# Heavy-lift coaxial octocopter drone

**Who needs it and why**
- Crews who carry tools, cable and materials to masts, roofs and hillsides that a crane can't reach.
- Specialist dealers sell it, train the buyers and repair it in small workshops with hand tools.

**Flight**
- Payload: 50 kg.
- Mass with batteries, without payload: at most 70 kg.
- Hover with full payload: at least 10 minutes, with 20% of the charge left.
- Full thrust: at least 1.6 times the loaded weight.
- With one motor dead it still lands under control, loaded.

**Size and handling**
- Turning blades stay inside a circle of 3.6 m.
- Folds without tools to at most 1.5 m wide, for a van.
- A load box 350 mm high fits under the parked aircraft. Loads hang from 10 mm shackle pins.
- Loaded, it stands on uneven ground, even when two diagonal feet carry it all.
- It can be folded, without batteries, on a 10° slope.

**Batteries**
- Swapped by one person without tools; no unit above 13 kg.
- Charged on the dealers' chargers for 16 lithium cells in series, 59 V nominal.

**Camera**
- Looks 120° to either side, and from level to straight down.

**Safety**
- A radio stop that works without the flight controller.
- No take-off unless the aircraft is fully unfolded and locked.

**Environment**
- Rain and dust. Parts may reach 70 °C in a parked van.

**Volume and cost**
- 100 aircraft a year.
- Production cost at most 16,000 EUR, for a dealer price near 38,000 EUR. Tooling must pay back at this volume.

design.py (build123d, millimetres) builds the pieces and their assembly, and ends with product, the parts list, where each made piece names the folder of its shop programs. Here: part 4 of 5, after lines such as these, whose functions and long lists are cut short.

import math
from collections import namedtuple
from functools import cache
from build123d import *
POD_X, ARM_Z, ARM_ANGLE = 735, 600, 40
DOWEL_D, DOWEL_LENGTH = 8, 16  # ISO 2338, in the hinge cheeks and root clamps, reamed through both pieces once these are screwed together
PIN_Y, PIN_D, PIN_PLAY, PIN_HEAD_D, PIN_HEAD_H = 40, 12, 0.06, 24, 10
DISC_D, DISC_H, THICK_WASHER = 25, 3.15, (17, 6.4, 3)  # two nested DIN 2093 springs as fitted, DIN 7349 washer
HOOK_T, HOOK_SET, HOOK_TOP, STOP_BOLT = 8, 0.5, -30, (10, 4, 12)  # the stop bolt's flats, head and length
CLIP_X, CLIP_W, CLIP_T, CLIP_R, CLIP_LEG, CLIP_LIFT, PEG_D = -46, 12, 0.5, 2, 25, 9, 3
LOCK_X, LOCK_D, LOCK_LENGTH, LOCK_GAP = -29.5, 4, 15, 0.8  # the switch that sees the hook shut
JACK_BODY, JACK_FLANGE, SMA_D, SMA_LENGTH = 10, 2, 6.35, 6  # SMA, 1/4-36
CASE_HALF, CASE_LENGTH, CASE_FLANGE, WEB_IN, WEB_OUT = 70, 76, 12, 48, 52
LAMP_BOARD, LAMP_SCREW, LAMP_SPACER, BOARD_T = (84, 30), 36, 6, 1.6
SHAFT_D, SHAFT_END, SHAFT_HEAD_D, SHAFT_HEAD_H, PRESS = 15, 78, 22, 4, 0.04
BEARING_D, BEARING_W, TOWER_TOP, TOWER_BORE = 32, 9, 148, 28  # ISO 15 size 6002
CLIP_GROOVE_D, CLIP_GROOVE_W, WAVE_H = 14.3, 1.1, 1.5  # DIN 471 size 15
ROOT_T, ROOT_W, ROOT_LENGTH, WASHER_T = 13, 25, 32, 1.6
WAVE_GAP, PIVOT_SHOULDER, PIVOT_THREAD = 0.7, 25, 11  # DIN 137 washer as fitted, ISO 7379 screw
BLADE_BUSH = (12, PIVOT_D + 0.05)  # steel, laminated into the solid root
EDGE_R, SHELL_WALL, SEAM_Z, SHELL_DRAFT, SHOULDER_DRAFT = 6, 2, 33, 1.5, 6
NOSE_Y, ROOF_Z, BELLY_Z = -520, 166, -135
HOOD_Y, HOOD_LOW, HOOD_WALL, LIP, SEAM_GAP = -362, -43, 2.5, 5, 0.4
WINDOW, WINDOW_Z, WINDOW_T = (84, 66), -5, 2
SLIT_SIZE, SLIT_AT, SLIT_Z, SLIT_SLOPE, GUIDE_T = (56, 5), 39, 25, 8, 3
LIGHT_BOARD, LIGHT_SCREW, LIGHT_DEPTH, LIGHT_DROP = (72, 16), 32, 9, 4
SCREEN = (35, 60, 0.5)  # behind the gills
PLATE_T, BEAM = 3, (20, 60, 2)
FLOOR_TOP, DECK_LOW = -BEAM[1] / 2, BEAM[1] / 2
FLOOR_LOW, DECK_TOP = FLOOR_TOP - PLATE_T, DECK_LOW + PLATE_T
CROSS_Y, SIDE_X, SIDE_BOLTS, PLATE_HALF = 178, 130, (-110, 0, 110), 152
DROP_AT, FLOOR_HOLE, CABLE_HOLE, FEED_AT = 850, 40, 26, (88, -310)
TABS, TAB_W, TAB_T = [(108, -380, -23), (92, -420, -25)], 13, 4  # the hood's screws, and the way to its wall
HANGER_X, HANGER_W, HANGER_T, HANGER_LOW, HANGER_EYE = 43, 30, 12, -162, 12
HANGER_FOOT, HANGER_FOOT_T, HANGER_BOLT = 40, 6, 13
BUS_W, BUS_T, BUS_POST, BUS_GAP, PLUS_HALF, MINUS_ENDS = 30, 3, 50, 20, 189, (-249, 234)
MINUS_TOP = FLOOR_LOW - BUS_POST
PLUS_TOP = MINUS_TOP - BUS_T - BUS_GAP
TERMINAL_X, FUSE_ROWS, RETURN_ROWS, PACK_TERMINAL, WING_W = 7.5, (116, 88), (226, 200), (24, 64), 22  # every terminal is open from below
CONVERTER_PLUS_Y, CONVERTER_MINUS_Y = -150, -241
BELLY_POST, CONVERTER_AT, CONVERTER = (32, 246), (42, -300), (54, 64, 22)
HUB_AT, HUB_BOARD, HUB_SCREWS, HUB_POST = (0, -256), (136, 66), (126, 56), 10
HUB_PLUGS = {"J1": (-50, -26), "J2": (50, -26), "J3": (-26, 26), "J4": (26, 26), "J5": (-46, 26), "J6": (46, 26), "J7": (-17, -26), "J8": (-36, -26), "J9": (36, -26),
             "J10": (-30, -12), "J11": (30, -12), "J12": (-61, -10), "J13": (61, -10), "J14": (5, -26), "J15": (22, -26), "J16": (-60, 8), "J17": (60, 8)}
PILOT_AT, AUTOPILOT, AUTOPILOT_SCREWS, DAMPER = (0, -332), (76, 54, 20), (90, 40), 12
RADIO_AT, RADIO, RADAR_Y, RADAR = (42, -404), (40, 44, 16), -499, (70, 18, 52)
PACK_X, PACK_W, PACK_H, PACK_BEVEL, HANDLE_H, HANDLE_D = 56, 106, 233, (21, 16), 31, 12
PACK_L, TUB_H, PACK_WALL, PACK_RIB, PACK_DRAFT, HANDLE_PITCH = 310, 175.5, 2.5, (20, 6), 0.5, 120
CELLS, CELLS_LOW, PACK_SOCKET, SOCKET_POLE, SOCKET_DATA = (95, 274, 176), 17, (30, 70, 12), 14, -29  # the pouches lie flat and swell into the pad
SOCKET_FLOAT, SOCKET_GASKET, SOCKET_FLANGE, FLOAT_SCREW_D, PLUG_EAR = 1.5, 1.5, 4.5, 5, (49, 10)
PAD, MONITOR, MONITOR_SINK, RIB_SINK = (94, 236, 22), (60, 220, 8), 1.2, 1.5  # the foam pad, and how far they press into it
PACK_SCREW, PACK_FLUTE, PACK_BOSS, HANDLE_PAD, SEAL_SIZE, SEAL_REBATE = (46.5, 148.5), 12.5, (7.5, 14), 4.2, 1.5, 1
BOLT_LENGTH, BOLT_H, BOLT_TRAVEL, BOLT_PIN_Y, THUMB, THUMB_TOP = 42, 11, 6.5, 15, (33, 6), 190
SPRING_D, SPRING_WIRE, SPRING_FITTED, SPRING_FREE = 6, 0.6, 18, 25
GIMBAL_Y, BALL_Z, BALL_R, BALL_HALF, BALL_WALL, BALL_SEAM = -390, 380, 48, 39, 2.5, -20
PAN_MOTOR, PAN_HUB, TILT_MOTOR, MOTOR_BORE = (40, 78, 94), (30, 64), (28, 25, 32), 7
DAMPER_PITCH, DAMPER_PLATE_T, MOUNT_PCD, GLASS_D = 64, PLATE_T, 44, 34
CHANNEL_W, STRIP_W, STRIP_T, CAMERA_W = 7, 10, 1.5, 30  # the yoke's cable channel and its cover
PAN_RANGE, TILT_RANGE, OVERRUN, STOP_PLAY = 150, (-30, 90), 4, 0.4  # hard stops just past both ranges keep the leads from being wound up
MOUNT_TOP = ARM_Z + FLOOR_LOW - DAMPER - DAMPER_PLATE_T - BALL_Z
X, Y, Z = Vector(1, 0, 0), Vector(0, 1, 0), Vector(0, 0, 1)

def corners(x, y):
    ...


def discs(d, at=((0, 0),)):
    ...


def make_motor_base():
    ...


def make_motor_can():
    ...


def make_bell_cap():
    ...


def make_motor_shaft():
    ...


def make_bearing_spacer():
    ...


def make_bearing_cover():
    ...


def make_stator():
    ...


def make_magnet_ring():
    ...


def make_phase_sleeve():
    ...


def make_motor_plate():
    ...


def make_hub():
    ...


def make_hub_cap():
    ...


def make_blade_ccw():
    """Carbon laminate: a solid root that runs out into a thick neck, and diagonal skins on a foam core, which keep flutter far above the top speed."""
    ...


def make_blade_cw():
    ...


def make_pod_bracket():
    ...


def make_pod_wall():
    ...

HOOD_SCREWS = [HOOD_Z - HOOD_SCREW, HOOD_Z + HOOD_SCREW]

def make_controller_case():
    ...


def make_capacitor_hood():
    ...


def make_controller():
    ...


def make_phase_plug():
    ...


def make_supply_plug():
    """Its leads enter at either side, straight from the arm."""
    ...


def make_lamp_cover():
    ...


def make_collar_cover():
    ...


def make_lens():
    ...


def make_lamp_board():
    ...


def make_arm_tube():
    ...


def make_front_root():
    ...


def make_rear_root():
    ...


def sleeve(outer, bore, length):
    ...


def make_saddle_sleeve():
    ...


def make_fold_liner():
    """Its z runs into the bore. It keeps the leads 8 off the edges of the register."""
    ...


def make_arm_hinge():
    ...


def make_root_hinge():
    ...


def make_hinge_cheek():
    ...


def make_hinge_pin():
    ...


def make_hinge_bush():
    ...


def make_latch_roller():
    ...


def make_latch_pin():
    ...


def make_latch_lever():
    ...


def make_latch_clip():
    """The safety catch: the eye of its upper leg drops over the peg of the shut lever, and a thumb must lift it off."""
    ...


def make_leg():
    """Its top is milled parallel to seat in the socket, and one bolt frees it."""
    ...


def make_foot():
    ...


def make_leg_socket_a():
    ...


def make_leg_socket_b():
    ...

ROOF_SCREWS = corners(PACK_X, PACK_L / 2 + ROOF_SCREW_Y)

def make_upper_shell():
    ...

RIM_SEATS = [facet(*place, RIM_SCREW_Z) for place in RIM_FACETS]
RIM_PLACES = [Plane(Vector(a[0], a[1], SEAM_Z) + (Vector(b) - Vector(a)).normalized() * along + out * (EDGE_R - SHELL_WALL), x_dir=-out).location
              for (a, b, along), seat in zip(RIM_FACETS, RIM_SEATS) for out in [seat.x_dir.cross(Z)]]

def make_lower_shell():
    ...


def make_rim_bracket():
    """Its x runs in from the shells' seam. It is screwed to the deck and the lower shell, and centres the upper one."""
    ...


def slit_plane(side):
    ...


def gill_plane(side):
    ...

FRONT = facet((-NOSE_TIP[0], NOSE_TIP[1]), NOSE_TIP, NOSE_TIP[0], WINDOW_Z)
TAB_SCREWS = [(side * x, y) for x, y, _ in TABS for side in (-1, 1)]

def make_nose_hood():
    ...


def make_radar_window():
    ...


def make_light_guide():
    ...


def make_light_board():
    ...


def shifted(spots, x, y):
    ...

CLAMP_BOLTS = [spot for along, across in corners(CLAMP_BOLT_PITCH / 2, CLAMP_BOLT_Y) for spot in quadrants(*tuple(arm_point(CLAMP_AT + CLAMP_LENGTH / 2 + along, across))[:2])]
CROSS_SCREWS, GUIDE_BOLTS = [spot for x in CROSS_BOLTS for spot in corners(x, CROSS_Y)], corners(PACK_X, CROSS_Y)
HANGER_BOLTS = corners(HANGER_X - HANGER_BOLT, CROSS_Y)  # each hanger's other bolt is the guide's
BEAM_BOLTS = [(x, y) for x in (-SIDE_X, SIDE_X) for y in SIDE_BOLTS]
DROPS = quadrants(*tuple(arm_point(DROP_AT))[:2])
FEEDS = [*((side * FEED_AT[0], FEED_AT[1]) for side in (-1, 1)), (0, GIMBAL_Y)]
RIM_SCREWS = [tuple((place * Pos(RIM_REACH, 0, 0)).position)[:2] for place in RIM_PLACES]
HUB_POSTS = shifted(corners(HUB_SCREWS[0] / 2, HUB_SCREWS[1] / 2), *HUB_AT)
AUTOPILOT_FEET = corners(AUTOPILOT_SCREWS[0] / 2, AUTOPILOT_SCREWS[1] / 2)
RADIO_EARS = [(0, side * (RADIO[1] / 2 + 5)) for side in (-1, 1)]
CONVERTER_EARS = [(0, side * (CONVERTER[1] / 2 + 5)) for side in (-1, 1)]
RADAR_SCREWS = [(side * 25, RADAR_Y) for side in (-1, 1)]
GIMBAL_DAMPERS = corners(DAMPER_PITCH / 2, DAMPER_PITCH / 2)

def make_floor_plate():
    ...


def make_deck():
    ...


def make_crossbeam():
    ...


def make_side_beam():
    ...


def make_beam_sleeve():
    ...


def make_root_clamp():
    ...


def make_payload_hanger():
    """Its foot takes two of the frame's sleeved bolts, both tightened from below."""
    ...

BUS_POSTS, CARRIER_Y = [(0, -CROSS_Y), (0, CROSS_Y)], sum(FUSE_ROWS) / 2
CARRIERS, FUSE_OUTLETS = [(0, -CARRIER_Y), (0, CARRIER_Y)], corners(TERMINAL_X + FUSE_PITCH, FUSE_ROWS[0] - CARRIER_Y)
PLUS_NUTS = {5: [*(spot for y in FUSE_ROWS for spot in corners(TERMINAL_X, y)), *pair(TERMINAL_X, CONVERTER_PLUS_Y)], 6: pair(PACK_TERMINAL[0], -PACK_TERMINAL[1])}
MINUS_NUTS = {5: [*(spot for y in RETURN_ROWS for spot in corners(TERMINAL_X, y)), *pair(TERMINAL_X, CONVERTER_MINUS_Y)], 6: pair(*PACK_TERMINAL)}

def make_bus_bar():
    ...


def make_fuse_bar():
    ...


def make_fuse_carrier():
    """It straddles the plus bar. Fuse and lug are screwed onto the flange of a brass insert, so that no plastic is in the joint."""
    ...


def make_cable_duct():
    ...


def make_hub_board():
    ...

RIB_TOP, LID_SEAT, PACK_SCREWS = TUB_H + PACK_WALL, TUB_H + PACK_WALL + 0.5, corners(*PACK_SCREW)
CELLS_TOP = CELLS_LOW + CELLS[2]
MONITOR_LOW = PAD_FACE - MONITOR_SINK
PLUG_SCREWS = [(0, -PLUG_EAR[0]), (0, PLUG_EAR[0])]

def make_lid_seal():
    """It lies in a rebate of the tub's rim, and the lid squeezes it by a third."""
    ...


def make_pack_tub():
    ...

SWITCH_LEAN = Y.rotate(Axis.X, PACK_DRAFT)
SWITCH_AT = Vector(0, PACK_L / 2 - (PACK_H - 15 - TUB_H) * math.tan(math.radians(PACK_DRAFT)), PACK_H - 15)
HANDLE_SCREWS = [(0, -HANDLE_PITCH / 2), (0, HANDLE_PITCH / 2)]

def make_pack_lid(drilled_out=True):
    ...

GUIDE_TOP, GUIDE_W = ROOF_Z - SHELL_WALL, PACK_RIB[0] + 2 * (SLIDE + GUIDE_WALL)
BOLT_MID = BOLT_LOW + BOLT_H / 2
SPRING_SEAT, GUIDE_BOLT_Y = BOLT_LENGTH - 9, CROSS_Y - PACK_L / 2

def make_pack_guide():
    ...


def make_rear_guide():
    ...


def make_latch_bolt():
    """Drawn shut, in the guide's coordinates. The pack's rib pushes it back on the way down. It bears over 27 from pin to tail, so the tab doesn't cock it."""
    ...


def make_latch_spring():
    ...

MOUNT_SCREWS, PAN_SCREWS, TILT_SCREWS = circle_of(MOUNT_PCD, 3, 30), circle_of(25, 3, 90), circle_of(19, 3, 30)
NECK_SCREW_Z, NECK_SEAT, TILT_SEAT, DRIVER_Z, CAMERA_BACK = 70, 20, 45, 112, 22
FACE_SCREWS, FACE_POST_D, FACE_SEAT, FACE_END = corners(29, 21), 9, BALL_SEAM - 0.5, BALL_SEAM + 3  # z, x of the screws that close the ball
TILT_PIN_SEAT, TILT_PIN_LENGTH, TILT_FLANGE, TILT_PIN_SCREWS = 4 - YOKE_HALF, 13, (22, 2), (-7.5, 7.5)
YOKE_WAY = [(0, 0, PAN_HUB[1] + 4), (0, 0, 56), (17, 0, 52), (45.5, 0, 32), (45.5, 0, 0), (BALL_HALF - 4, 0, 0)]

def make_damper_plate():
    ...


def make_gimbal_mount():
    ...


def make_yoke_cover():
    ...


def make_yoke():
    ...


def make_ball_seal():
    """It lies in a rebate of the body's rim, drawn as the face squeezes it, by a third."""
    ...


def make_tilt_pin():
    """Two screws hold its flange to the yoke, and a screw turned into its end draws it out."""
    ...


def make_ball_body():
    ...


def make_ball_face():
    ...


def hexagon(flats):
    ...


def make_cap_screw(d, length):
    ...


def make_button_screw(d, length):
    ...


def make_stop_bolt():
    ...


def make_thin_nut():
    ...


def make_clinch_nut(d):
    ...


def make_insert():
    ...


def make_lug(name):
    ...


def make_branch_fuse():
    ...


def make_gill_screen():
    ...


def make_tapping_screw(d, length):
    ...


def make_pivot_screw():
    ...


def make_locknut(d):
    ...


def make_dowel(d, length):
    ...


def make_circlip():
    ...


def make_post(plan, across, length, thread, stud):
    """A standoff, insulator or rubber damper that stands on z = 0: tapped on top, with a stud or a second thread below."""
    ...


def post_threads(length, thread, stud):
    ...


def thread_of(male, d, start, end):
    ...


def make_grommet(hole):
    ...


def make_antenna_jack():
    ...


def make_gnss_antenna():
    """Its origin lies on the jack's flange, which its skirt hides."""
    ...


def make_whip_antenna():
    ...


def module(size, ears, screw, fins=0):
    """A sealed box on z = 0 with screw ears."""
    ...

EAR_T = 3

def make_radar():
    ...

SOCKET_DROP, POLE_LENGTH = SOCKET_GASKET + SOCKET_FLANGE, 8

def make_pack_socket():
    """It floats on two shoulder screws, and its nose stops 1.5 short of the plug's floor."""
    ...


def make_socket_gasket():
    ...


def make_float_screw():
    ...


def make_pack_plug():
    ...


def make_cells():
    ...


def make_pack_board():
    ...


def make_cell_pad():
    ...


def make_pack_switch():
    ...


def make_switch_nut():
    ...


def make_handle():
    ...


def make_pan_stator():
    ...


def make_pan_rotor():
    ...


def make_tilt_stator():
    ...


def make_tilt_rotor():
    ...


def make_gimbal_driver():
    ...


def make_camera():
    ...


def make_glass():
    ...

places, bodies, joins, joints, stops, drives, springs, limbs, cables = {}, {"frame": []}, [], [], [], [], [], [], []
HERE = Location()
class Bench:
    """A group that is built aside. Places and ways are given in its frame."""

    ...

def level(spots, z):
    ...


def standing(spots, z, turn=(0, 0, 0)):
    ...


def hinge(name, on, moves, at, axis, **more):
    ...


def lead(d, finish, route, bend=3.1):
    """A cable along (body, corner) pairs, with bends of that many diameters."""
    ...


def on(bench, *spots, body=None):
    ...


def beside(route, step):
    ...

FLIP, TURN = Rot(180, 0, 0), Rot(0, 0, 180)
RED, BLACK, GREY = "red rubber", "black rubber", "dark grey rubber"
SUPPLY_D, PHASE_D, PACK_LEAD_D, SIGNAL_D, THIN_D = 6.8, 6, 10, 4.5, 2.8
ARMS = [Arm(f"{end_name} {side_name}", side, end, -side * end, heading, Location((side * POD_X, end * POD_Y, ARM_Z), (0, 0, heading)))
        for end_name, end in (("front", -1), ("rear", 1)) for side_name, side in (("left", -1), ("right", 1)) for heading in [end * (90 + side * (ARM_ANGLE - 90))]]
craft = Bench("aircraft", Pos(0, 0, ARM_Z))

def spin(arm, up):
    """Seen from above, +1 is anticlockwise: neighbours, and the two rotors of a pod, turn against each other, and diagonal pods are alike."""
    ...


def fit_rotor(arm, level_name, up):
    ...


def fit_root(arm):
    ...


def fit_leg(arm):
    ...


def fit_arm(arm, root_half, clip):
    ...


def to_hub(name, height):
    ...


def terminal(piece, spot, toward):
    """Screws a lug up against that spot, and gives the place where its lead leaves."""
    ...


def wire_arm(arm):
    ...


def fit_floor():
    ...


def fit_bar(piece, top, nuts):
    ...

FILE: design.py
def fit_bus():
    craft.take(fit_bar("Bus bar", MINUS_TOP, MINUS_NUTS), -Z, 90)
    craft.put_all("Bus spacer", standing(BUS_POSTS, MINUS_TOP - BUS_T, (180, 0, 0)), -Z)
    plus, low = fit_bar("Fuse bar", PLUS_TOP, PLUS_NUTS), PLUS_TOP - BUS_T
    for end_name, spot in zip(("front", "rear"), CARRIERS):
        bench = Bench(f"{end_name} fuse carrier", craft.frame * Pos(*spot, low))
        carrier = bench.put("Fuse carrier")
        joins.extend([insert, carrier, "press"] for insert in bench.screw("Insert", [(0, 0, BUS_T), *level(FUSE_OUTLETS, 0)], -Z))
        plus.take(bench, Z, 15)
    plus.screw("Button screw M5x10", level(CARRIERS, low), -Z)
    craft.take(plus, -Z, 70)
    craft.screw("Button screw M5x10", level(BUS_POSTS, low), -Z)
    for side in (-1, 1):
        for pole, finish, z, piece, y in ((1, BLACK, MINUS_TOP - BUS_T, "Small lug", CONVERTER_MINUS_Y), (-1, RED, low, "Line fuse", CONVERTER_PLUS_Y)):
            post = (side * PACK_X, pole * SOCKET_POLE)
            lug = terminal("Pack lug", (side * PACK_TERMINAL[0], pole * PACK_TERMINAL[1], z), post)
            lead(PACK_LEAD_D, finish, on(craft, (*post, FLOOR_LOW - SOCKET_DROP - POLE_LENGTH), (*post, lug.Z), lug))
            bend, inlet = (side * (18 - 4 * pole), -268), (side * (CONVERTER_AT[0] - 10 * pole), CONVERTER_AT[1] + 10)
            lug = terminal(piece, (side * TERMINAL_X, y, z), bend)
            lead(THIN_D, finish, on(craft, lug, (*bend, lug.Z), (*inlet, lug.Z), (*inlet, FLOOR_LOW - CONVERTER[2])))


def fit_roots():
    roots = [fit_root(arm) for arm in ARMS]
    deck = craft.put("Deck", Pos(0, 0, DECK_LOW), Z)
    joins.extend([copy, deck, "snap"] for copy in craft.put_all("Cable grommet", standing(DROPS + FEEDS, DECK_LOW), Z, 12))
    joins.extend([copy, deck, "glue"] for copy in craft.put_all("Cable duct", [Pos(SIDE_X, 0, DECK_TOP), Pos(-SIDE_X, 0, DECK_TOP) * TURN], Z))
    bolts = CLAMP_BOLTS + [spot for spot in CROSS_SCREWS if spot not in HANGER_BOLTS] + BEAM_BOLTS
    craft.screw("Cap screw M5x75", level(bolts, DECK_TOP), Z)
    craft.screw("Locknut M5", level(bolts, FLOOR_LOW), -Z)
    craft.put_all("Payload hanger", standing(corners(HANGER_X, CROSS_Y), FLOOR_LOW), -Z)
    craft.screw("Cap screw M5x80", level(HANGER_BOLTS, DECK_TOP), Z)
    craft.screw("Locknut M5", level(HANGER_BOLTS, FLOOR_LOW - HANGER_FOOT_T), -Z)
    return roots


def fit_avionics():
    craft.put_all("Board post", standing(HUB_POSTS, DECK_TOP), Z)
    craft.put("Hub board", Pos(*HUB_AT, DECK_TOP + HUB_POST), Z)
    craft.screw("Cap screw M3x6", level(HUB_POSTS, DECK_TOP + HUB_POST + BOARD_T), Z)
    feet, top = shifted(AUTOPILOT_FEET, *PILOT_AT), DECK_TOP + DAMPER + AUTOPILOT[2]
    craft.put_all("Damper", standing(feet, DECK_TOP), Z)
    craft.put("Flight controller", Pos(*PILOT_AT, DECK_TOP + DAMPER), Z)
    craft.screw("Cap screw M3x8", level(feet, DECK_TOP + DAMPER + EAR_T), Z, 30)
    for plug in ("J7", "J14", "J15"):
        port = (HUB_PLUGS[plug][0], PILOT_AT[1] + 22)
        lead(4, GREY, [*on(craft, (*port, top), (*port, top + 13)), *to_hub(plug, top + 13)])
    for side, piece, plug in ((-1, "GNSS receiver", "J10"), (1, "Radio", "J11")):
        craft.put(piece, Pos(side * RADIO_AT[0], RADIO_AT[1], DECK_TOP), Z)
        craft.screw("Cap screw M3x6", level(shifted(RADIO_EARS, side * RADIO_AT[0], RADIO_AT[1]), DECK_TOP + EAR_T), Z, 30)
        port = (side * RADIO_AT[0], RADIO_AT[1] + 17)
        lead(THIN_D, GREY, [*on(craft, (*port, DECK_TOP + RADIO[2]), (*port, 73)), *to_hub(plug, 73)])
    lead(THIN_D, GREY, [*on(craft, (0, RADAR_Y + RADAR[1] / 2, 5), (0, GIMBAL_Y - 5, 5), (0, GIMBAL_Y - 5, 82)), *to_hub("J9", 82)])


def fit_guides():
    bolts = []
    for x, y in corners(PACK_X, PACK_L / 2):
        side = "left" if x < 0 else "right"
        bench = Bench(f"{'front' if y < 0 else 'rear'} {side} guide", Location((x, y, ARM_Z), (0, 0, 180 * (y < 0))))
        post = bench.put("Pack guide" if y < 0 else "Rear guide")
        if y < 0:
            body, seats = f"{side} latch bolt", [(0, SPRING_SEAT + SPRING_FITTED, BOLT_MID), (0, SPRING_SEAT, BOLT_MID)]
            spring = bench.put("Latch spring", Plane(seats[1], z_dir=Y).location, -Y, 55)
            bolt = bench.put("Latch bolt", way=-Y, travel=50, body=body)
            pin = bench.put("Bolt pin", Plane((-GUIDE_W / 2, BOLT_PIN_Y, BOLT_MID), z_dir=X).location, X, 35)
            joins.append([pin, post, "press"])
            joints.append({"name": body, "type": "slide", "on": "frame", "moves": body, "at": list(bench.point(seats[1])), "axis": bench.way(Y), "range": [0, BOLT_TRAVEL]})
            stops.extend({"joint": body, "at": at, "between": [bolt, pin]} for at in (0, BOLT_TRAVEL))
            springs.append({"copy": spring, "from": ["frame", list(bench.point(seats[0]))], "to": [body, list(bench.point(seats[1]))]})
            bolts.append((x, side, bolt))
        craft.take(bench, Z, 30)
    craft.screw("Cap screw M5x90", level(GUIDE_BOLTS, FLOOR_LOW - HANGER_FOOT_T), -Z)
    craft.screw("Cap screw M4x12", level(ROOF_SCREWS, DECK_LOW), -Z, 80)
    return bolts


def fit_covers():
    nose = Bench("nose", craft.frame)
    shell = nose.put("Nose hood")
    joins.append([nose.put("Radar window", FRONT.offset(-WINDOW_T).location, FRONT.z_dir, 10), shell, "glue"])
    for side, plug in ((-1, "J12"), (1, "J13")):
        slit, gills = slit_plane(side), gill_plane(side)
        joins.append([nose.put("Gill screen", gills.offset(-HOOD_WALL - SCREEN[2]).location, -gills.z_dir, 10), shell, "glue"])
        joins.append([nose.put("Light guide", slit.offset(-GUIDE_T).location, slit.z_dir, 10), shell, "glue"])
        back = slit.location * Pos(0, -LIGHT_DROP, -LIGHT_DEPTH - BOARD_T)
        nose.put("Light board", back, -slit.z_dir, 12)
        nose.screw("Tapping screw 2.2x6.5", [(back * Pos(x, 0, 0)).position for x in (-LIGHT_SCREW, LIGHT_SCREW)], -slit.z_dir)
        rise, z = (side * 6, GIMBAL_Y), back.position.Z
        route = [*on(craft, back.position, back.position - slit.z_dir * 25, (*rise, z), (*rise, 78)), *to_hub(plug, 78)]
        for finish, aside in ((RED, -0.8), (BLACK, 0.8)):
            lead(1.4, finish, beside(route, X * aside), 6)
    craft.put_all("Rim bracket", RIM_PLACES, Z)
    craft.screw("Button screw M3x8", level(RIM_SCREWS, DECK_TOP + TAB_T), Z)
    craft.put("Lower shell", way=-Z, travel=240)
    craft.screw("Button screw M3x8", level(corners(*BELLY_POST), BELLY_Z), -Z)
    for seat in RIM_SEATS:
        craft.screw("Tapping screw 2.9x9.5", [seat.origin], seat.z_dir)
    craft.take(nose, Z, 130)
    craft.screw("Button screw M3x8", level(TAB_SCREWS, DECK_TOP + TAB_T), Z)
    craft.put("Upper shell", way=Z, travel=160)
    craft.screw("Button screw M4x8", level(ROOF_SCREWS, ROOF_Z), Z)


GIMBAL = Pos(0, GIMBAL_Y, BALL_Z)


def fit_gimbal_mount():
    mount, plate_top = Bench("gimbal mount", GIMBAL), MOUNT_TOP + DAMPER_PLATE_T
    mount.put("Gimbal mount")
    motor = mount.step([*mount.copies("Pan motor stator", [HERE]), *mount.copies("Pan motor rotor", [HERE], "yoke")], -Z, 25)
    mount.screw("Cap screw M3x8", level(PAN_SCREWS, PAN_MOTOR[2] + 3), Z, 90)
    mount.put("Gimbal driver", Pos(0, 0, DRIVER_Z), Z, 70)
    mount.screw("Tapping screw 2.9x9.5", [(x, 0, DRIVER_Z + BOARD_T) for x in (-13, 13)], Z, 75)
    plate = mount.put("Damper plate", Pos(0, 0, MOUNT_TOP), Z)
    joins.append([mount.put("Cable grommet", Pos(0, 0, MOUNT_TOP), Z, 12), plate, "snap"])
    mount.screw("Tapping screw 2.9x9.5", level(MOUNT_SCREWS, plate_top), Z)
    craft.put_all("Damper", standing(shifted(GIMBAL_DAMPERS, 0, GIMBAL_Y), FLOOR_LOW, (180, 0, 0)), -Z)
    craft.take(mount, -Z, 30)
    mount.steps = craft.steps
    mount.screw("Cap screw M3x8", level(GIMBAL_DAMPERS, MOUNT_TOP), -Z)
    hinge("camera pan", "frame", "yoke", mount.point((0, 0, 0)), Z, range=[-PAN_RANGE, PAN_RANGE])
    drives.append({"joint": "camera pan", "by": motor, "rated": 0.1, "peak": 0.2, "speed": 90})
    lead(4, GREY, [*on(mount, (0, 3, DRIVER_Z + 6)), *on(craft, (0, GIMBAL_Y + 3, 82)), *to_hub("J8", 82)])
    for x in (-1.1, 0, 1.1):
        lead(1, BLACK, on(mount, (x, -8, DRIVER_Z), (x, -8, DRIVER_Z - 3), (x, -12, PAN_MOTOR[2] + 6), (x, -12, PAN_MOTOR[2])), 5)
    lead(2.4, BLACK, [*on(mount, (0, 0, DRIVER_Z), (0, 0, PAN_MOTOR[2])), *on(mount, *YOKE_WAY, body="yoke"), *on(mount, (CAMERA_W / 2, 0, 0), body="ball")])
    route = [*on(mount, (0, 0, DRIVER_Z), (0, 0, PAN_MOTOR[2])), *on(mount, *YOKE_WAY[:-1], body="yoke")]
    for step in (Vector(0, -1.65, 0), Vector(0, 1.65, 0), Vector(0.7, 1.4, 0.7)):
        lead(0.8, BLACK, beside([*route, *on(mount, (BALL_HALF, step.Y, 0), body="yoke")], step), 9)


def fit_camera():
    ball_bench, yoke = Bench("camera ball", GIMBAL, "ball"), Bench("camera", GIMBAL, "yoke")
    shell = ball_bench.put("Ball body")
    motor = ball_bench.step([*ball_bench.copies("Tilt motor stator", [HERE], "yoke"), *ball_bench.copies("Tilt motor rotor", [HERE])], X, 20)
    ball_bench.screw("Cap screw M2x6", [(TILT_MOTOR[1] - 3, y, 0) for y in (-6, 6)], -X, 70)
    inner, outer = ball_bench.bearing("Tilt bearing", Plane((-BALL_HALF, 0, 0), z_dir=X).location, -X, "yoke")
    fork = yoke.put("Yoke")
    yoke.take(ball_bench, -Z, 80)
    yoke.screw("Cap screw M2.5x10", [(TILT_SEAT, y, z) for y, z in TILT_SCREWS], X)
    pin = yoke.put("Tilt pin", Plane((TILT_PIN_SEAT, 0, 0), x_dir=Y, z_dir=X).location, -X, 25)
    yoke.screw("Tapping screw 2.2x6.5", [(TILT_PIN_SEAT - TILT_FLANGE[1], y, 0) for y in TILT_PIN_SCREWS], -X)
    joins.extend([[outer, shell, "glue"], [inner, pin, "press"]])
    craft.take(yoke, -Z, 25)
    yoke.steps = craft.steps
    for side in (-1, 1):
        yoke.screw("Cap screw M3x10", [(0, side * NECK_SEAT, NECK_SCREW_Z)], Y * side)
    ball_bench.steps = craft.steps  # the leads are laid in the open channel, passed into the open ball and plugged; then both are closed
    ball_bench.put("Camera block", way=-Y, travel=50)
    ball_bench.screw("Cap screw M3x10", [(0, CAMERA_BACK + 4, z) for z in (-10, 10)], Y, 35)
    joins.append([ball_bench.put("Ball seal", way=-Y), shell, "glue"])
    face = ball_bench.put("Ball face", way=-Y)
    ball_bench.screw("Tapping screw 2.9x9.5", [(x, FACE_SEAT, z) for z, x in FACE_SCREWS], -Y, 40)  # with silicone under the heads
    joins.extend([[ball_bench.put("Camera glass", way=-Y, travel=10), face, "glue"], [yoke.put("Yoke cover", way=X), fork, "glue"]])
    hinge("camera tilt", "yoke", "ball", yoke.point((0, 0, 0)), X, range=list(TILT_RANGE))
    drives.append({"joint": "camera tilt", "by": motor, "rated": 0.06, "peak": 0.1, "speed": 90})


def fit_pack(x, side, bolt):
    pack, lid = (Bench(f"{side} {name}", Pos(x, 0, ARM_Z + FLOOR_TOP), f"{side} pack") for name in ("battery", "battery lid"))
    tub, plug = pack.put("Pack tub"), pack.put("Pack plug", way=Z, travel=195)
    pack.screw("Tapping screw 2.9x9.5", level(PLUG_SCREWS, PLUG_EAR[1] + EAR_T), Z, 185)
    pack.put("Cell stack", Pos(0, 0, CELLS_LOW), Z, 180)
    pad, mid = pack.put("Cell pad", way=Z), MONITOR_LOW + MONITOR[2] / 2
    joins.extend([[plug, tub, "glue"], [pack.put("Pack monitor", Pos(0, 0, MONITOR_LOW), Z), pad, "glue"]])
    joins.append([pack.put("Lid seal", way=Z, travel=45), tub, "glue"])
    lid.put("Pack lid")
    lid.put("Pack handle", Pos(0, 0, PACK_H), Z)
    lid.screw("Large washer", level(HANDLE_SCREWS, PACK_H - HANDLE_PAD), -Z, 60)
    lid.screw("Button screw M5x12", level(HANDLE_SCREWS, PACK_H - HANDLE_PAD - 1.2), -Z, 70)
    lid.screw("Pack switch", [SWITCH_AT], SWITCH_LEAN, 25)
    lid.put("Switch nut", Plane(SWITCH_AT - SWITCH_LEAN * PACK_WALL, x_dir=X, z_dir=-SWITCH_LEAN).location, -SWITCH_LEAN, 20)
    pack.take(lid, Z, 30)
    pack.screw("Tapping screw 3.9x13", level(PACK_SCREWS, LID_SEAT), Z, 70)
    craft.take(pack, Z, 225, aside={bolt: [0, -BOLT_TRAVEL, 0]})
    joints.append({"name": pack.body, "type": "slide", "on": "frame", "moves": pack.body, "at": list(pack.point((0, 0, 0))), "axis": [0, 0, 1], "range": [0, 225],
                   "comes_out": True, "holds_by": "hand", "after": {f"{side} latch bolt": BOLT_TRAVEL}})
    stops.append({"joint": pack.body, "at": 0, "between": [tub, "Floor plate-1"]})
    edge, low = MONITOR[1] / 2, CELLS_LOW - 3.5
    for end, finish, tab in ((-1, RED, CELLS_TOP - 5), (1, BLACK, CELLS_LOW + 5)):  # flat copper straps 2 thick, drawn round
        face, y = end * CELLS[1] / 2, end * (CELLS[1] / 2 + 7)
        lead(2, finish, on(pack, (-28, face, tab), (-28, y, tab), (-28, y, mid), (-28, end * edge, mid)))
        lead(2, finish, on(pack, (-14, end * edge, mid), (-14, y, mid), (-14, y, low), (-14, end * 42, low)))
    face, y = -CELLS[1] / 2, -CELLS[1] / 2 - 8
    for x, z in ((26, CELLS_LOW + 80), (20, CELLS_LOW + 105)):  # the flat 17-way lead of the cell taps, and the thermistors' lead
        lead(2, GREY, on(pack, (x, face, z), (x, y, z), (x, y, mid), (x, -edge, mid)))
    lead(2.4, GREY, on(pack, (12, -edge, mid), (12, y, mid), (12, y, low), (12, -42, low)))  # CAN and the stop line, to the plug's signal pins
    lead(1.6, GREY, on(pack, SWITCH_AT - Y * 18, SWITCH_AT - Y * 24, (12, edge + 8, mid), (12, edge, mid)))


def fit_aircraft():
    fit_floor()
    fit_gimbal_mount()
    roots = fit_roots()
    fit_avionics()
    bolts = fit_guides()
    fit_bus()
    for arm, (half, clip) in zip(ARMS, roots):
        fit_leg(arm)
        fit_arm(arm, half, clip)
        wire_arm(arm)
    fit_covers()
    fit_camera()
    for arm in ARMS:
        fit_rotor(arm, "upper", 1)
        fit_rotor(arm, "lower", -1)
    for pack in bolts:
        fit_pack(*pack)

def flying(turns):
    return {f"{arm.name} {name} rotor": spin(arm, up) * 360 * turns for arm in ARMS for name, up in (("upper", 1), ("lower", -1))}


def each_arm(joint, front, rear):
    return {f"{arm.name} {joint}": front if arm.end < 0 else rear for arm in ARMS}


def made(folder, material, finish, **more):
    return {"folder": folder, "material": material, "finish": finish, **more}


def bought(name, material, finish, grams, *threads, **more):
    return {"bought": name, "material": material, "finish": finish, "grams": grams, **({"threads": list(threads)} if threads else {}), **more}


def copies(piece, shape):
    return [place * shape for place in places[piece]]


ANODISED, BRIGHT, MATT = "#141414 anodised", "aluminium", "#1a1a1a plastic"
ROTOR_MOTOR = "frameless outrunner motor 100 x 28, 36 slots in insulated 0.35 laminations, 42 magnets N42SH, 75 rpm/V, 59 V 130 A"
PROPELLER = "folding propeller blade 44 x 14 inch, carbon and epoxy, solid root with steel bush, 4,200 rpm, sold in balanced pairs"
PAN_UNIT = "hollow-shaft gimbal motor 40 x 30 with magnetic encoder, 12 V 0.2 N m"
TILT_UNIT = "hollow-shaft gimbal motor 28 x 15 with magnetic encoder, 12 V 0.1 N m"
SCREW_STANDARDS = {"Cap": "ISO4762", "Button": "ISO7380", "Tapping": "TAPPING"}

if __name__ == "__main__":
    fit_aircraft()
    assembly = Compound(children=[
        *copies("Floor plate", make_floor_plate()),  # Floor plate
        *copies("Deck", make_deck()),  # Deck
        *copies("Crossbeam", make_crossbeam()),  # Crossbeam
        *copies("Side beam", make_side_beam()),  # Side beam
        *copies("Root clamp", make_root_clamp()),  # Root clamp
        *copies("Payload hanger", make_payload_hanger()),  # Payload hanger
        *copies("Bus bar", make_bus_bar()),  # Bus bar
        *copies("Fuse bar", make_fuse_bar()),  # Fuse bar
        *copies("Fuse carrier", make_fuse_carrier()),  # Fuse carrier
        *copies("Cable duct", make_cable_duct()),  # Cable duct
        *copies("Upper shell", make_upper_shell()),  # Upper shell
        *copies("Lower shell", make_lower_shell()),  # Lower shell
        *copies("Nose hood", make_nose_hood()),  # Nose hood
        *copies("Rim bracket", make_rim_bracket()),  # Rim bracket
        *copies("Radar window", make_radar_window()),  # Radar window
        *copies("Light guide", make_light_guide()),  # Light guide
        *copies("Light board", make_light_board()),  # Light board
        *copies("Hub board", make_hub_board()),  # Hub board
        *copies("Front root", make_front_root()),  # Front root
        *copies("Rear root", make_rear_root()),  # Rear root
        *copies("Root hinge", make_root_hinge()),  # Root hinge
        *copies("Hinge bush", make_hinge_bush()),  # Hinge bush
        *copies("Arm hinge", make_arm_hinge()),  # Arm hinge
        *copies("Hinge cheek", make_hinge_cheek()),  # Hinge cheek
        *copies("Hinge pin", make_hinge_pin()),  # Hinge pin
        *copies("Latch lever", make_latch_lever()),  # Latch lever
        *copies("Latch pin", make_latch_pin()),  # Latch pin
        *copies("Latch roller", make_latch_roller()),  # Latch roller
        *copies("Fold liner", make_fold_liner()),  # Fold liner
        *copies("Saddle sleeve", make_saddle_sleeve()),  # Saddle sleeve
        *copies("Beam sleeve", make_beam_sleeve()),  # Beam sleeve
        *copies("Latch clip", make_latch_clip()),  # Latch clip
        *copies("Arm tube", make_arm_tube()),  # Arm tube
        *copies("Leg socket A", make_leg_socket_a()),  # Leg socket A
        *copies("Leg socket B", make_leg_socket_b()),  # Leg socket B
        *copies("Leg", make_leg()),  # Leg
        *copies("Foot", make_foot()),  # Foot
        *copies("Pod bracket", make_pod_bracket()),  # Pod bracket
        *copies("Pod wall", make_pod_wall()),  # Pod wall
        *copies("Controller case", make_controller_case()),  # Controller case
        *copies("Capacitor hood", make_capacitor_hood()),  # Capacitor hood
        *copies("Lamp cover", make_lamp_cover()),  # Lamp cover
        *copies("Collar cover", make_collar_cover()),  # Collar cover
        *copies("Lens", make_lens()),  # Lens
        *copies("Lamp board", make_lamp_board()),  # Lamp board
        *copies("Motor plate", make_motor_plate()),  # Motor plate
        *copies("Motor base", make_motor_base()),  # Motor base
        *copies("Motor can", make_motor_can()),  # Motor can
        *copies("Bell cap", make_bell_cap()),  # Bell cap
        *copies("Motor shaft", make_motor_shaft()),  # Motor shaft
        *copies("Bearing cover", make_bearing_cover()),  # Bearing cover
        *copies("Bearing spacer", make_bearing_spacer()),  # Bearing spacer
        *copies("Hub", make_hub()),  # Hub
        *copies("Hub cap", make_hub_cap()),  # Hub cap
        *copies("Blade CCW", make_blade_ccw()),  # Blade CCW
        *copies("Blade CW", make_blade_cw()),  # Blade CW
        *copies("Pack tub", make_pack_tub()),  # Pack tub
        *copies("Pack lid", make_pack_lid()),  # Pack lid
        *copies("Pack guide", make_pack_guide()),  # Pack guide
        *copies("Rear guide", make_rear_guide()),  # Rear guide
        *copies("Latch bolt", make_latch_bolt()),  # Latch bolt
        *copies("Latch spring", make_latch_spring()),  # Latch spring
        *copies("Damper plate", make_damper_plate()),  # Damper plate
        *copies("Gimbal mount", make_gimbal_mount()),  # Gimbal mount
        *copies("Yoke", make_yoke()),  # Yoke
        *copies("Yoke cover", make_yoke_cover()),  # Yoke cover
        *copies("Ball body", make_ball_body()),  # Ball body
        *copies("Ball face", make_ball_face()),  # Ball face
        *copies("Stator", make_stator()),  # Stator
        *copies("Magnet ring", make_magnet_ring()),  # Magnet ring
        *copies("Motor bearing inner ring", sleeve(20.4, SHAFT_D, BEARING_W)),  # Motor bearing inner ring
        *copies("Motor bearing outer ring", sleeve(BEARING_D, 21, BEARING_W)),  # Motor bearing outer ring
        *copies("Wave washer", sleeve(BEARING_D - 0.4, 27, WAVE_H)),  # Wave washer
        *copies("Circlip", make_circlip()),  # Circlip
        *copies("Speed controller", make_controller()),  # Speed controller
        *copies("Phase plug", make_phase_plug()),  # Phase plug
        *copies("Supply plug", make_supply_plug()),  # Supply plug
        *copies("Blade bush", sleeve(*BLADE_BUSH, ROOT_T)),  # Blade bush
        *copies("Dowel", make_dowel(DOWEL_D, DOWEL_LENGTH)),  # Dowel
        *copies("Latch peg", make_dowel(PEG_D, 16)),  # Latch peg
        *copies("Stop bolt", make_stop_bolt()),  # Stop bolt
        *copies("Lock switch", make_dowel(LOCK_D, LOCK_LENGTH)),  # Lock switch
        *copies("Disc springs", sleeve(DISC_D, PIN_D + 0.2, DISC_H)),  # Disc springs
        *copies("Thick washer", sleeve(*THICK_WASHER)),  # Thick washer
        *copies("Antenna jack", make_antenna_jack()),  # Antenna jack
        *copies("Gill screen", make_gill_screen()),  # Gill screen
        *copies("Branch fuse", make_branch_fuse()),  # Branch fuse
        *copies("Line fuse", make_lug("Line fuse")),  # Line fuse
        *copies("Cable lug", make_lug("Cable lug")),  # Cable lug
        *copies("Pack lug", make_lug("Pack lug")),  # Pack lug
        *copies("Small lug", make_lug("Small lug")),  # Small lug
        *copies("Socket gasket", make_socket_gasket()),  # Socket gasket
        *copies("Lid seal", make_lid_seal()),  # Lid seal
        *copies("Ball seal", make_ball_seal()),  # Ball seal
        *copies("Float screw", make_float_screw()),  # Float screw
        *copies("Pivot screw", make_pivot_screw()),  # Pivot screw
        *copies("Friction washer", sleeve(16, 8.4, WASHER_T)),  # Friction washer
        *copies("Blade spring", sleeve(16, 8.4, 0.5)),  # Blade spring
        *copies("Lamp spacer", sleeve(6, 3.2, LAMP_SPACER)),  # Lamp spacer
        *copies("Bolt pin", sleeve(3 + PRESS, 1.8, GUIDE_W)),  # Bolt pin
        *copies("Tilt pin", make_tilt_pin()),  # Tilt pin
        *copies("Large washer", sleeve(15, 5.3, 1.2)),  # Large washer
        *copies("GNSS antenna", make_gnss_antenna()),  # GNSS antenna
        *copies("Link antenna", make_whip_antenna()),  # Link antenna
        *copies("Flight controller", module(AUTOPILOT, AUTOPILOT_FEET, 3, 13)),  # Flight controller
        *copies("Radio", module(RADIO, RADIO_EARS, 3, 5)),  # Radio
        *copies("GNSS receiver", module(RADIO, RADIO_EARS, 3)),  # GNSS receiver
        *copies("Converter", module(CONVERTER, CONVERTER_EARS, 3, 9)),  # Converter
        *copies("Radar", make_radar()),  # Radar
        *copies("Pack socket", make_pack_socket()),  # Pack socket
        *copies("Pack plug", make_pack_plug()),  # Pack plug
        *copies("Cell stack", make_cells()),  # Cell stack
        *copies("Pack monitor", make_pack_board()),  # Pack monitor
        *copies("Cell pad", make_cell_pad()),  # Cell pad
        *copies("Pack switch", make_pack_switch()),  # Pack switch
        *copies("Switch nut", make_switch_nut()),  # Switch nut
        *copies("Pack handle", make_handle()),  # Pack handle
        *copies("Bus post", make_post(hexagon, 16, BUS_POST, 5, 0)),  # Bus post
        *copies("Bus spacer", make_post(hexagon, 16, BUS_GAP, 5, 11)),  # Bus spacer
        *copies("Belly post", make_post(hexagon, 6, FLOOR_LOW - BELLY_Z - SHELL_WALL, 3, 6)),  # Belly post
        *copies("Board post", make_post(hexagon, 5.5, HUB_POST, 3, 6)),  # Board post
        *copies("Damper", make_post(discs, 10, DAMPER, 3, 6)),  # Damper
        *copies("Floor grommet", make_grommet(FLOOR_HOLE)),  # Floor grommet
        *copies("Cable grommet", make_grommet(CABLE_HOLE)),  # Cable grommet
        *copies("Phase sleeve", make_phase_sleeve()),  # Phase sleeve
        *copies("Pan motor stator", make_pan_stator()),  # Pan motor stator
        *copies("Pan motor rotor", make_pan_rotor()),  # Pan motor rotor
        *copies("Tilt motor stator", make_tilt_stator()),  # Tilt motor stator
        *copies("Tilt motor rotor", make_tilt_rotor()),  # Tilt motor rotor
        *copies("Tilt bearing inner ring", sleeve(11.5, 8, 6)),  # Tilt bearing inner ring
        *copies("Tilt bearing outer ring", sleeve(19, 12, 6)),  # Tilt bearing outer ring
        *copies("Gimbal driver", make_gimbal_driver()),  # Gimbal driver
        *copies("Camera block", make_camera()),  # Camera block
        *copies("Camera glass", make_glass()),  # Camera glass
        *copies("Locknut M5", make_locknut(5)),  # Locknut M5
        *copies("Locknut M6", make_locknut(6)),  # Locknut M6
        *copies("Thin nut M6", make_thin_nut()),  # Thin nut M6
        *copies("Clinch nut M5", make_clinch_nut(5)),  # Clinch nut M5
        *copies("Clinch nut M6", make_clinch_nut(6)),  # Clinch nut M6
        *copies("Insert", make_insert()),  # Insert
        *copies("Button screw M3x8", make_button_screw(3, 8)),  # Button screw M3x8
        *copies("Button screw M3x12", make_button_screw(3, 12)),  # Button screw M3x12
        *copies("Button screw M4x8", make_button_screw(4, 8)),  # Button screw M4x8
        *copies("Button screw M4x10", make_button_screw(4, 10)),  # Button screw M4x10
        *copies("Button screw M5x10", make_button_screw(5, 10)),  # Button screw M5x10
        *copies("Button screw M5x12", make_button_screw(5, 12)),  # Button screw M5x12
        *copies("Button screw M5x16", make_button_screw(5, 16)),  # Button screw M5x16
        *copies("Button screw M6x12", make_button_screw(6, 12)),  # Button screw M6x12
        *copies("Cap screw M2x6", make_cap_screw(2, 6)),  # Cap screw M2x6
        *copies("Cap screw M2.5x10", make_cap_screw(2.5, 10)),  # Cap screw M2.5x10
        *copies("Cap screw M3x6", make_cap_screw(3, 6)),  # Cap screw M3x6
        *copies("Cap screw M3x8", make_cap_screw(3, 8)),  # Cap screw M3x8
        *copies("Cap screw M3x10", make_cap_screw(3, 10)),  # Cap screw M3x10
        *copies("Cap screw M3x12", make_cap_screw(3, 12)),  # Cap screw M3x12
        *copies("Cap screw M3x16", make_cap_screw(3, 16)),  # Cap screw M3x16
        *copies("Cap screw M4x10", make_cap_screw(4, 10)),  # Cap screw M4x10
        *copies("Cap screw M4x12", make_cap_screw(4, 12)),  # Cap screw M4x12
        *copies("Cap screw M4x20", make_cap_screw(4, 20)),  # Cap screw M4x20
        *copies("Cap screw M4x25", make_cap_screw(4, 25)),  # Cap screw M4x25
        *copies("Cap screw M4x45", make_cap_screw(4, 45)),  # Cap screw M4x45
        *copies("Cap screw M5x16", make_cap_screw(5, 16)),  # Cap screw M5x16
        *copies("Cap screw M5x20", make_cap_screw(5, 20)),  # Cap screw M5x20
        *copies("Cap screw M5x65", make_cap_screw(5, 65)),  # Cap screw M5x65
        *copies("Cap screw M5x75", make_cap_screw(5, 75)),  # Cap screw M5x75
        *copies("Cap screw M5x80", make_cap_screw(5, 80)),  # Cap screw M5x80
        *copies("Cap screw M5x90", make_cap_screw(5, 90)),  # Cap screw M5x90
        *copies("Cap screw M6x60", make_cap_screw(6, 60)),  # Cap screw M6x60
        *copies("Cap screw M6x65", make_cap_screw(6, 65)),  # Cap screw M6x65
        *copies("Cap screw M6x75", make_cap_screw(6, 75)),  # Cap screw M6x75
        *copies("Tapping screw 2.2x6.5", make_tapping_screw(2.2, 6.5)),  # Tapping screw 2.2x6.5
        *copies("Tapping screw 2.9x9.5", make_tapping_screw(2.9, 9.5)),  # Tapping screw 2.9x9.5
        *copies("Tapping screw 3.9x13", make_tapping_screw(3.9, 13)),  # Tapping screw 3.9x13
    ])

    product = {
        "name": "Heavy-lift coaxial X8 drone",
        "yearly": 100,
        "pieces": {
            "Floor plate": made("floor_plate", "aluminium 6061-T6", ANODISED),
            "Deck": made("deck", "aluminium 6061-T6", ANODISED),
            "Crossbeam": made("crossbeam", "aluminium 6063-T6", ANODISED),
            "Side beam": made("side_beam", "aluminium 6063-T6", ANODISED),
            "Root clamp": made("root_clamp", "aluminium 6061-T6", ANODISED),
            "Payload hanger": made("payload_hanger", "aluminium 7075-T6", ANODISED),
            "Bus bar": made("bus_bar", "copper", "tin"),
            "Fuse bar": made("fuse_bar", "copper", "tin"),
            "Fuse carrier": made("fuse_carrier", "PA12", MATT),
            "Cable duct": made("cable_duct", "PA12", MATT),
            "Upper shell": made("upper_shell", "PC-ABS", MATT),
            "Lower shell": made("lower_shell", "PC-ABS", MATT),
            "Nose hood": made("nose_hood", "PA12", MATT),
            "Rim bracket": made("rim_bracket", "PA12", MATT),
            "Radar window": made("radar_window", "acrylic", "#050505 plastic"),
            "Light guide": made("light_guide", "acrylic", "#e6e6e6 plastic"),
            "Light board": made("light_board", "FR4", "white plastic"),
            "Hub board": made("hub_board", "FR4", "green plastic"),
            "Front root": made("front_root", "aluminium 6061-T6", ANODISED),
            "Rear root": made("rear_root", "aluminium 6061-T6", ANODISED),
            "Root hinge": made("root_hinge", "aluminium 7075-T6", ANODISED),
            "Hinge bush": made("hinge_bush", "phosphor bronze", "bronze"),
            "Arm hinge": made("arm_hinge", "aluminium 7075-T6", BRIGHT),
            "Hinge cheek": made("hinge_cheek", "aluminium 7075-T6", BRIGHT),
            "Hinge pin": made("hinge_pin", "alloy steel 42CrMo4", "zinc steel"),
            "Latch lever": made("latch_lever", "aluminium 7075-T6", ANODISED),
            "Latch pin": made("latch_pin", "stainless steel 420", "stainless steel"),
            "Latch roller": made("latch_roller", "stainless steel 420", "stainless steel"),
            "Fold liner": made("fold_liner", "PA12", MATT),
            "Saddle sleeve": made("saddle_sleeve", "stainless steel 304", "stainless steel"),
            "Beam sleeve": made("beam_sleeve", "aluminium 6061-T6", BRIGHT),
            "Latch clip": made("latch_clip", "stainless spring steel 301", "blackened steel", flexible=True),
            "Arm tube": made("arm_tube", "aluminium 6061-T6", ANODISED),
            "Leg socket A": made("leg_socket_a", "aluminium 6061-T6", ANODISED),
            "Leg socket B": made("leg_socket_b", "aluminium 6061-T6", ANODISED),
            "Leg": made("leg", "PA6-GF30", MATT),
            "Foot": made("foot", "rubber EPDM", "#9a9a9a rubber"),
            "Pod bracket": made("pod_bracket", "aluminium 6061-T6", ANODISED),
            "Pod wall": made("pod_wall", "aluminium 6061-T6", ANODISED),
            "Controller case": made("controller_case", "aluminium 6063-T6", ANODISED),
            "Capacitor hood": made("capacitor_hood", "ASA", MATT),
            "Lamp cover": made("lamp_cover", "ASA", MATT),
            "Collar cover": made("collar_cover", "ASA", MATT),
            "Lens": made("lens", "acrylic", "#2c6326 plastic"),
            "Lamp board": made("lamp_board", "FR4", "green plastic"),
            "Motor plate": made("motor_plate", "aluminium 6061-T6", ANODISED),
            "Motor base": made("motor_base", "aluminium 6061-T6", BRIGHT),
            "Motor can": made("motor_can", "aluminium 6061-T6", ANODISED),
            "Bell cap": made("bell_cap", "aluminium 6061-T6", ANODISED),
            "Motor shaft": made("motor_shaft", "alloy steel 42CrMo4", "blackened steel"),
            "Bearing cover": made("bearing_cover", "aluminium 6061-T6", ANODISED),
            "Bearing spacer": made("bearing_spacer", "stainless steel 304", "stainless steel"),
            "Hub": made("hub", "aluminium 7075-T6", BRIGHT),
            "Hub cap": made("hub_cap", "aluminium 7075-T6", BRIGHT),
            "Pack tub": made("pack_tub", "PC-ABS V0", MATT),
            "Pack lid": made("pack_lid", "PC-ABS V0", MATT),
            "Pack guide": made("pack_guide", "aluminium 6063-T6", ANODISED),
            "Rear guide": made("rear_guide", "aluminium 6063-T6", ANODISED),
            "Latch bolt": made("latch_bolt", "PA12", "#707070 plastic"),
            "Latch spring": made("latch_spring", "stainless steel 304", "stainless steel"),
            "Damper plate": made("damper_plate", "aluminium 6061-T6", ANODISED),
            "Gimbal mount": made("gimbal_mount", "PA12", MATT),
            "Yoke": made("yoke", "PA12", MATT),
            "Yoke cover": made("yoke_cover", "PA12", MATT),
            "Ball body": made("ball_body", "PA12", MATT),
            "Ball face": made("ball_face", "PA12", MATT),
            "Blade CCW": bought(PROPELLER, "carbon fibre", MATT, 140),
            "Blade CW": bought(PROPELLER, "carbon fibre", MATT, 140),
            "Blade bush": bought(PROPELLER, "stainless steel 304", "stainless steel", 6),
            "Stator": bought(ROTOR_MOTOR, "electrical steel M270-35A", "copper", 880),
            "Magnet ring": bought(ROTOR_MOTOR, "mild steel S235", "nickel", 340),
            "Motor bearing inner ring": {"bought": "BEARING 6002"},
            "Motor bearing outer ring": {"bought": "BEARING 6002"},
            "Wave washer": bought("wave washer 27 x 31.6 for bearing preload, free height 3, 90 N", "spring steel", "blackened steel", 0.8),
            "Circlip": bought("circlip DIN 471 15 x 1", "spring steel", "blackened steel", 0.7, flexible=True),
            "Speed controller": bought("FOC motor controller 59 V 150 A with isolated CAN and PWM inputs, potted in an aluminium tray", "aluminium 6061-T6", "#20242a plastic", 190, *(thread_of(False, 3, (0, WEB_IN, z), (0, WEB_IN - 8, z)) for z in HOOD_SCREWS)),
            "Phase plug": bought("keyed three-pole plug 150 A", "PA6-GF30", "#c86a14 plastic", 16),
            "Supply plug": bought("keyed two-pole angled plug 150 A", "PA6-GF30", "#c86a14 plastic", 18),
            "Dowel": {"bought": "ISO2338 8x16"},
            "Latch peg": {"bought": "ISO2338 3x16"},
            "Stop bolt": bought("stop bolt M6 x 12 with hardened flat hexagon head", "alloy steel 42CrMo4", "zinc steel", 5, thread_of(True, 6, (0, 0, 0), (0, 0, -STOP_BOLT[2]))),
            "Lock switch": bought("inductive proximity sensor 4 x 15, 12 V, range 1.5 on all metals, IP67, side lead", "stainless steel 304", "stainless steel", 2),
            "Disc springs": bought("two nested disc springs DIN 2093 A 25 x 12.2 x 1.5, free height 3.55", "spring steel", "zinc steel", 9),
            "Thick washer": bought("thick washer DIN 7349 M6", "stainless steel 304", "stainless steel", 4.6),
            "Antenna jack": bought("front-mount SMA jack with M6 body, coaxial pigtail and MMCX plug", "brass C360", "nickel", 5,
                                   thread_of(True, 6, (0, 0, 0), (0, 0, -JACK_BODY)), thread_of(True, SMA_D, (0, 0, JACK_FLANGE), (0, 0, JACK_FLANGE + SMA_LENGTH))),
            "Gill screen": bought("self-adhesive water-repellent vent mesh 35 x 60", "PET", MATT, 0.5),
            "Branch fuse": bought("bolt-down fuse, MIDI size, 150 A 80 V", "copper", "#d8d2c0 plastic", 7),
            "Line fuse": bought("sealed in-line fuse 3 A 125 V with M5 ring lug", "copper", "#303030 plastic", 9),
            "Cable lug": bought("crimp lug 16 mm2, M5, sleeved", "copper", "tin", 5),
            "Pack lug": bought("crimp lug 35 mm2, M6, sleeved", "copper", "tin", 12),
            "Small lug": bought("crimp lug 1.5 mm2, M5, sleeved", "copper", "tin", 1),
            "Socket gasket": bought("self-adhesive closed-cell foam gasket for the battery socket, 2 thick when free", "foam", "black rubber", 0.4),
            "Lid seal": bought("self-adhesive closed-cell foam strip 1.5 x 1.5", "foam", "black rubber", 0.5),
            "Ball seal": bought("self-adhesive closed-cell foam strip 1.5 x 1.5", "foam", "black rubber", 0.2),
            "Float screw": bought("shoulder screw 5 x 6, M3, wide head", "stainless steel 304", "stainless steel", 3, thread_of(True, 3, (0, 0, -SOCKET_DROP), (0, 0, -SOCKET_DROP - PLATE_T))),
            "Pivot screw": bought("shoulder screw ISO 7379 8 x 25, M6", "alloy steel 42CrMo4", "zinc steel", 17, thread_of(True, 6, (0, 0, -PIVOT_SHOULDER), (0, 0, -PIVOT_SHOULDER - PIVOT_THREAD))),
            "Friction washer": {"bought": "NYLON M8"},
            "Blade spring": {"bought": "DIN137 M8"},
            "Lamp spacer": bought("nylon spacer 3.2 x 6 x 6", "PA6", "white plastic", 0.2),
            "Bolt pin": bought("spring pin ISO 8752 3 x 26", "spring steel", "blackened steel", 0.9),
            "Tilt pin": made("tilt_pin", "stainless steel 420", "stainless steel"),
            "Large washer": bought("large washer ISO 7093 M5", "stainless steel 304", "stainless steel", 1.5),
            "GNSS antenna": bought("helical GNSS antenna 39 x 68 with SMA plug", "ASA", MATT, 45, thread_of(False, SMA_D, (0, 0, 0), (0, 0, SMA_LENGTH + 1.5))),
            "Link antenna": bought("rod antenna 2.4 GHz 8 x 109 with SMA plug", "TPE", MATT, 14, thread_of(False, SMA_D, (0, 0, 0), (0, 0, SMA_LENGTH + 1.5))),
            "Flight controller": bought("flight controller 12 V 5 W with three inertial units, two CAN ports and eight PWM outputs", "aluminium 6061-T6", "aluminium", 140),
            "Radio": bought("data and video radio 12 V 5 W with stop output", "aluminium 6061-T6", ANODISED, 55),
            "GNSS receiver": bought("dual RTK GNSS receiver 5 V 1 W", "aluminium 6061-T6", ANODISED, 45),
            "Converter": bought("potted DC converter 59 V to 12 V 60 W with input fuse", "aluminium 6061-T6", "aluminium", 150),
            "Radar": bought("obstacle radar 12 V 3 W", "PBT-GF30", "#303030 plastic", 95, *(thread_of(False, 3, (x, 0, 0), (x, 0, 7)) for x, _ in RADAR_SCREWS)),
            "Pack socket": bought("blind-mate battery socket 600 A, anti-spark, with four signal pins and CAN terminator", "PA6-GF30", "#c86a14 plastic", 130),
            "Pack plug": bought("blind-mate battery plug 600 A, anti-spark, with four signal pins", "PA6-GF30", "#c86a14 plastic", 90),
            "Cell stack": bought("lithium pouch cell stack 16S 59 V 44 Ah with cell taps and thermistors", "aluminium 3003-H14", "#3a64a8 plastic", 10400),
            "Pack monitor": bought("battery protection module 16S 600 A with balancer, CAN, stop input, fuse, pre-charge and power switch stage", "FR4", "green plastic", 240),
            "Cell pad": bought("soft foam pad 94 x 236 x 22, adhesive on top", "foam", "dark grey rubber", 45),
            "Pack switch": bought("push switch 12 mm with charge ring", "stainless steel 304", "stainless steel", 9, thread_of(True, 12, (0, 0, 0), (0, 0, -12))),
            "Switch nut": {"bought": "ISO4035 M12x0.75"},
            "Pack handle": bought("bow handle 120 x 31, M5", "aluminium 6061-T6", "#5a5a5a paint", 48, *(thread_of(False, 5, (0, y, 0), (0, y, 11)) for y in (-HANDLE_PITCH / 2, HANDLE_PITCH / 2))),
            "Bus post": bought("insulating standoff M5 x 50", "PBT-GF30", "#8a2018 plastic", 22, *post_threads(BUS_POST, 5, 0)),
            "Bus spacer": bought("insulating standoff M5 x 20 with stud", "PBT-GF30", "#8a2018 plastic", 11, *post_threads(BUS_GAP, 5, 11)),
            "Belly post": bought("hexagon standoff M3 x 100", "aluminium 6061-T6", "#a01818 paint", 8, *post_threads(FLOOR_LOW - BELLY_Z - SHELL_WALL, 3, 6)),
            "Board post": bought("hexagon standoff M3 x 10", "brass C360", "brass", 2, *post_threads(HUB_POST, 3, 6)),
            "Damper": bought("rubber bobbin mount 10 x 12, M3", "rubber NR", "black rubber", 3, *post_threads(DAMPER, 3, 6)),
            "Floor grommet": bought("grommet 40 x 36 x 3", "rubber EPDM", "black rubber", 3),
            "Cable grommet": bought("grommet 26 x 22 x 3", "rubber EPDM", "black rubber", 2),
            "Phase sleeve": bought("silicone sleeve 16 x 0.7, 35 long", "silicone", "black rubber", 1.5),
            "Pan motor stator": bought(PAN_UNIT, "aluminium 6061-T6", ANODISED, 55, *(thread_of(False, 3, (x, y, PAN_MOTOR[2]), (x, y, PAN_MOTOR[2] - 7)) for x, y in PAN_SCREWS)),
            "Pan motor rotor": bought(PAN_UNIT, "aluminium 6061-T6", ANODISED, 30, *(thread_of(False, 3, (0, s * PAN_HUB[0] / 2, NECK_SCREW_Z), (0, s * 6, NECK_SCREW_Z)) for s in (-1, 1))),
            "Tilt motor stator": bought(TILT_UNIT, "aluminium 6061-T6", ANODISED, 22, *(thread_of(False, 2.5, (BALL_HALF + 1, y, z), (BALL_HALF - 5, y, z)) for y, z in TILT_SCREWS)),
            "Tilt motor rotor": bought(TILT_UNIT, "aluminium 6061-T6", ANODISED, 16, *(thread_of(False, 2, (TILT_MOTOR[1], y, 0), (TILT_MOTOR[1] + 5, y, 0)) for y in (-6, 6))),
            "Tilt bearing inner ring": {"bought": "BEARING 698"},
            "Tilt bearing outer ring": {"bought": "BEARING 698"},
            "Gimbal driver": bought("two-axis gimbal motor driver 12 V 2 A", "FR4", "green plastic", 6),
            "Camera block": bought("zoom camera block 12 V 3 W with inertial sensor", "aluminium 6061-T6", ANODISED, 110, *(thread_of(False, 3, (0, CAMERA_BACK, z), (0, CAMERA_BACK - 8, z)) for z in (-10, 10))),
            "Camera glass": bought("optical window 34 x 2", "glass", "#0c0e12 plastic", 4.5),
            "Locknut M5": {"bought": "ISO7040 M5"},
            "Locknut M6": {"bought": "ISO7040 M6"},
            "Thin nut M6": {"bought": "ISO4035 M6"},
            "Clinch nut M5": {"bought": "CLINCH M5"},
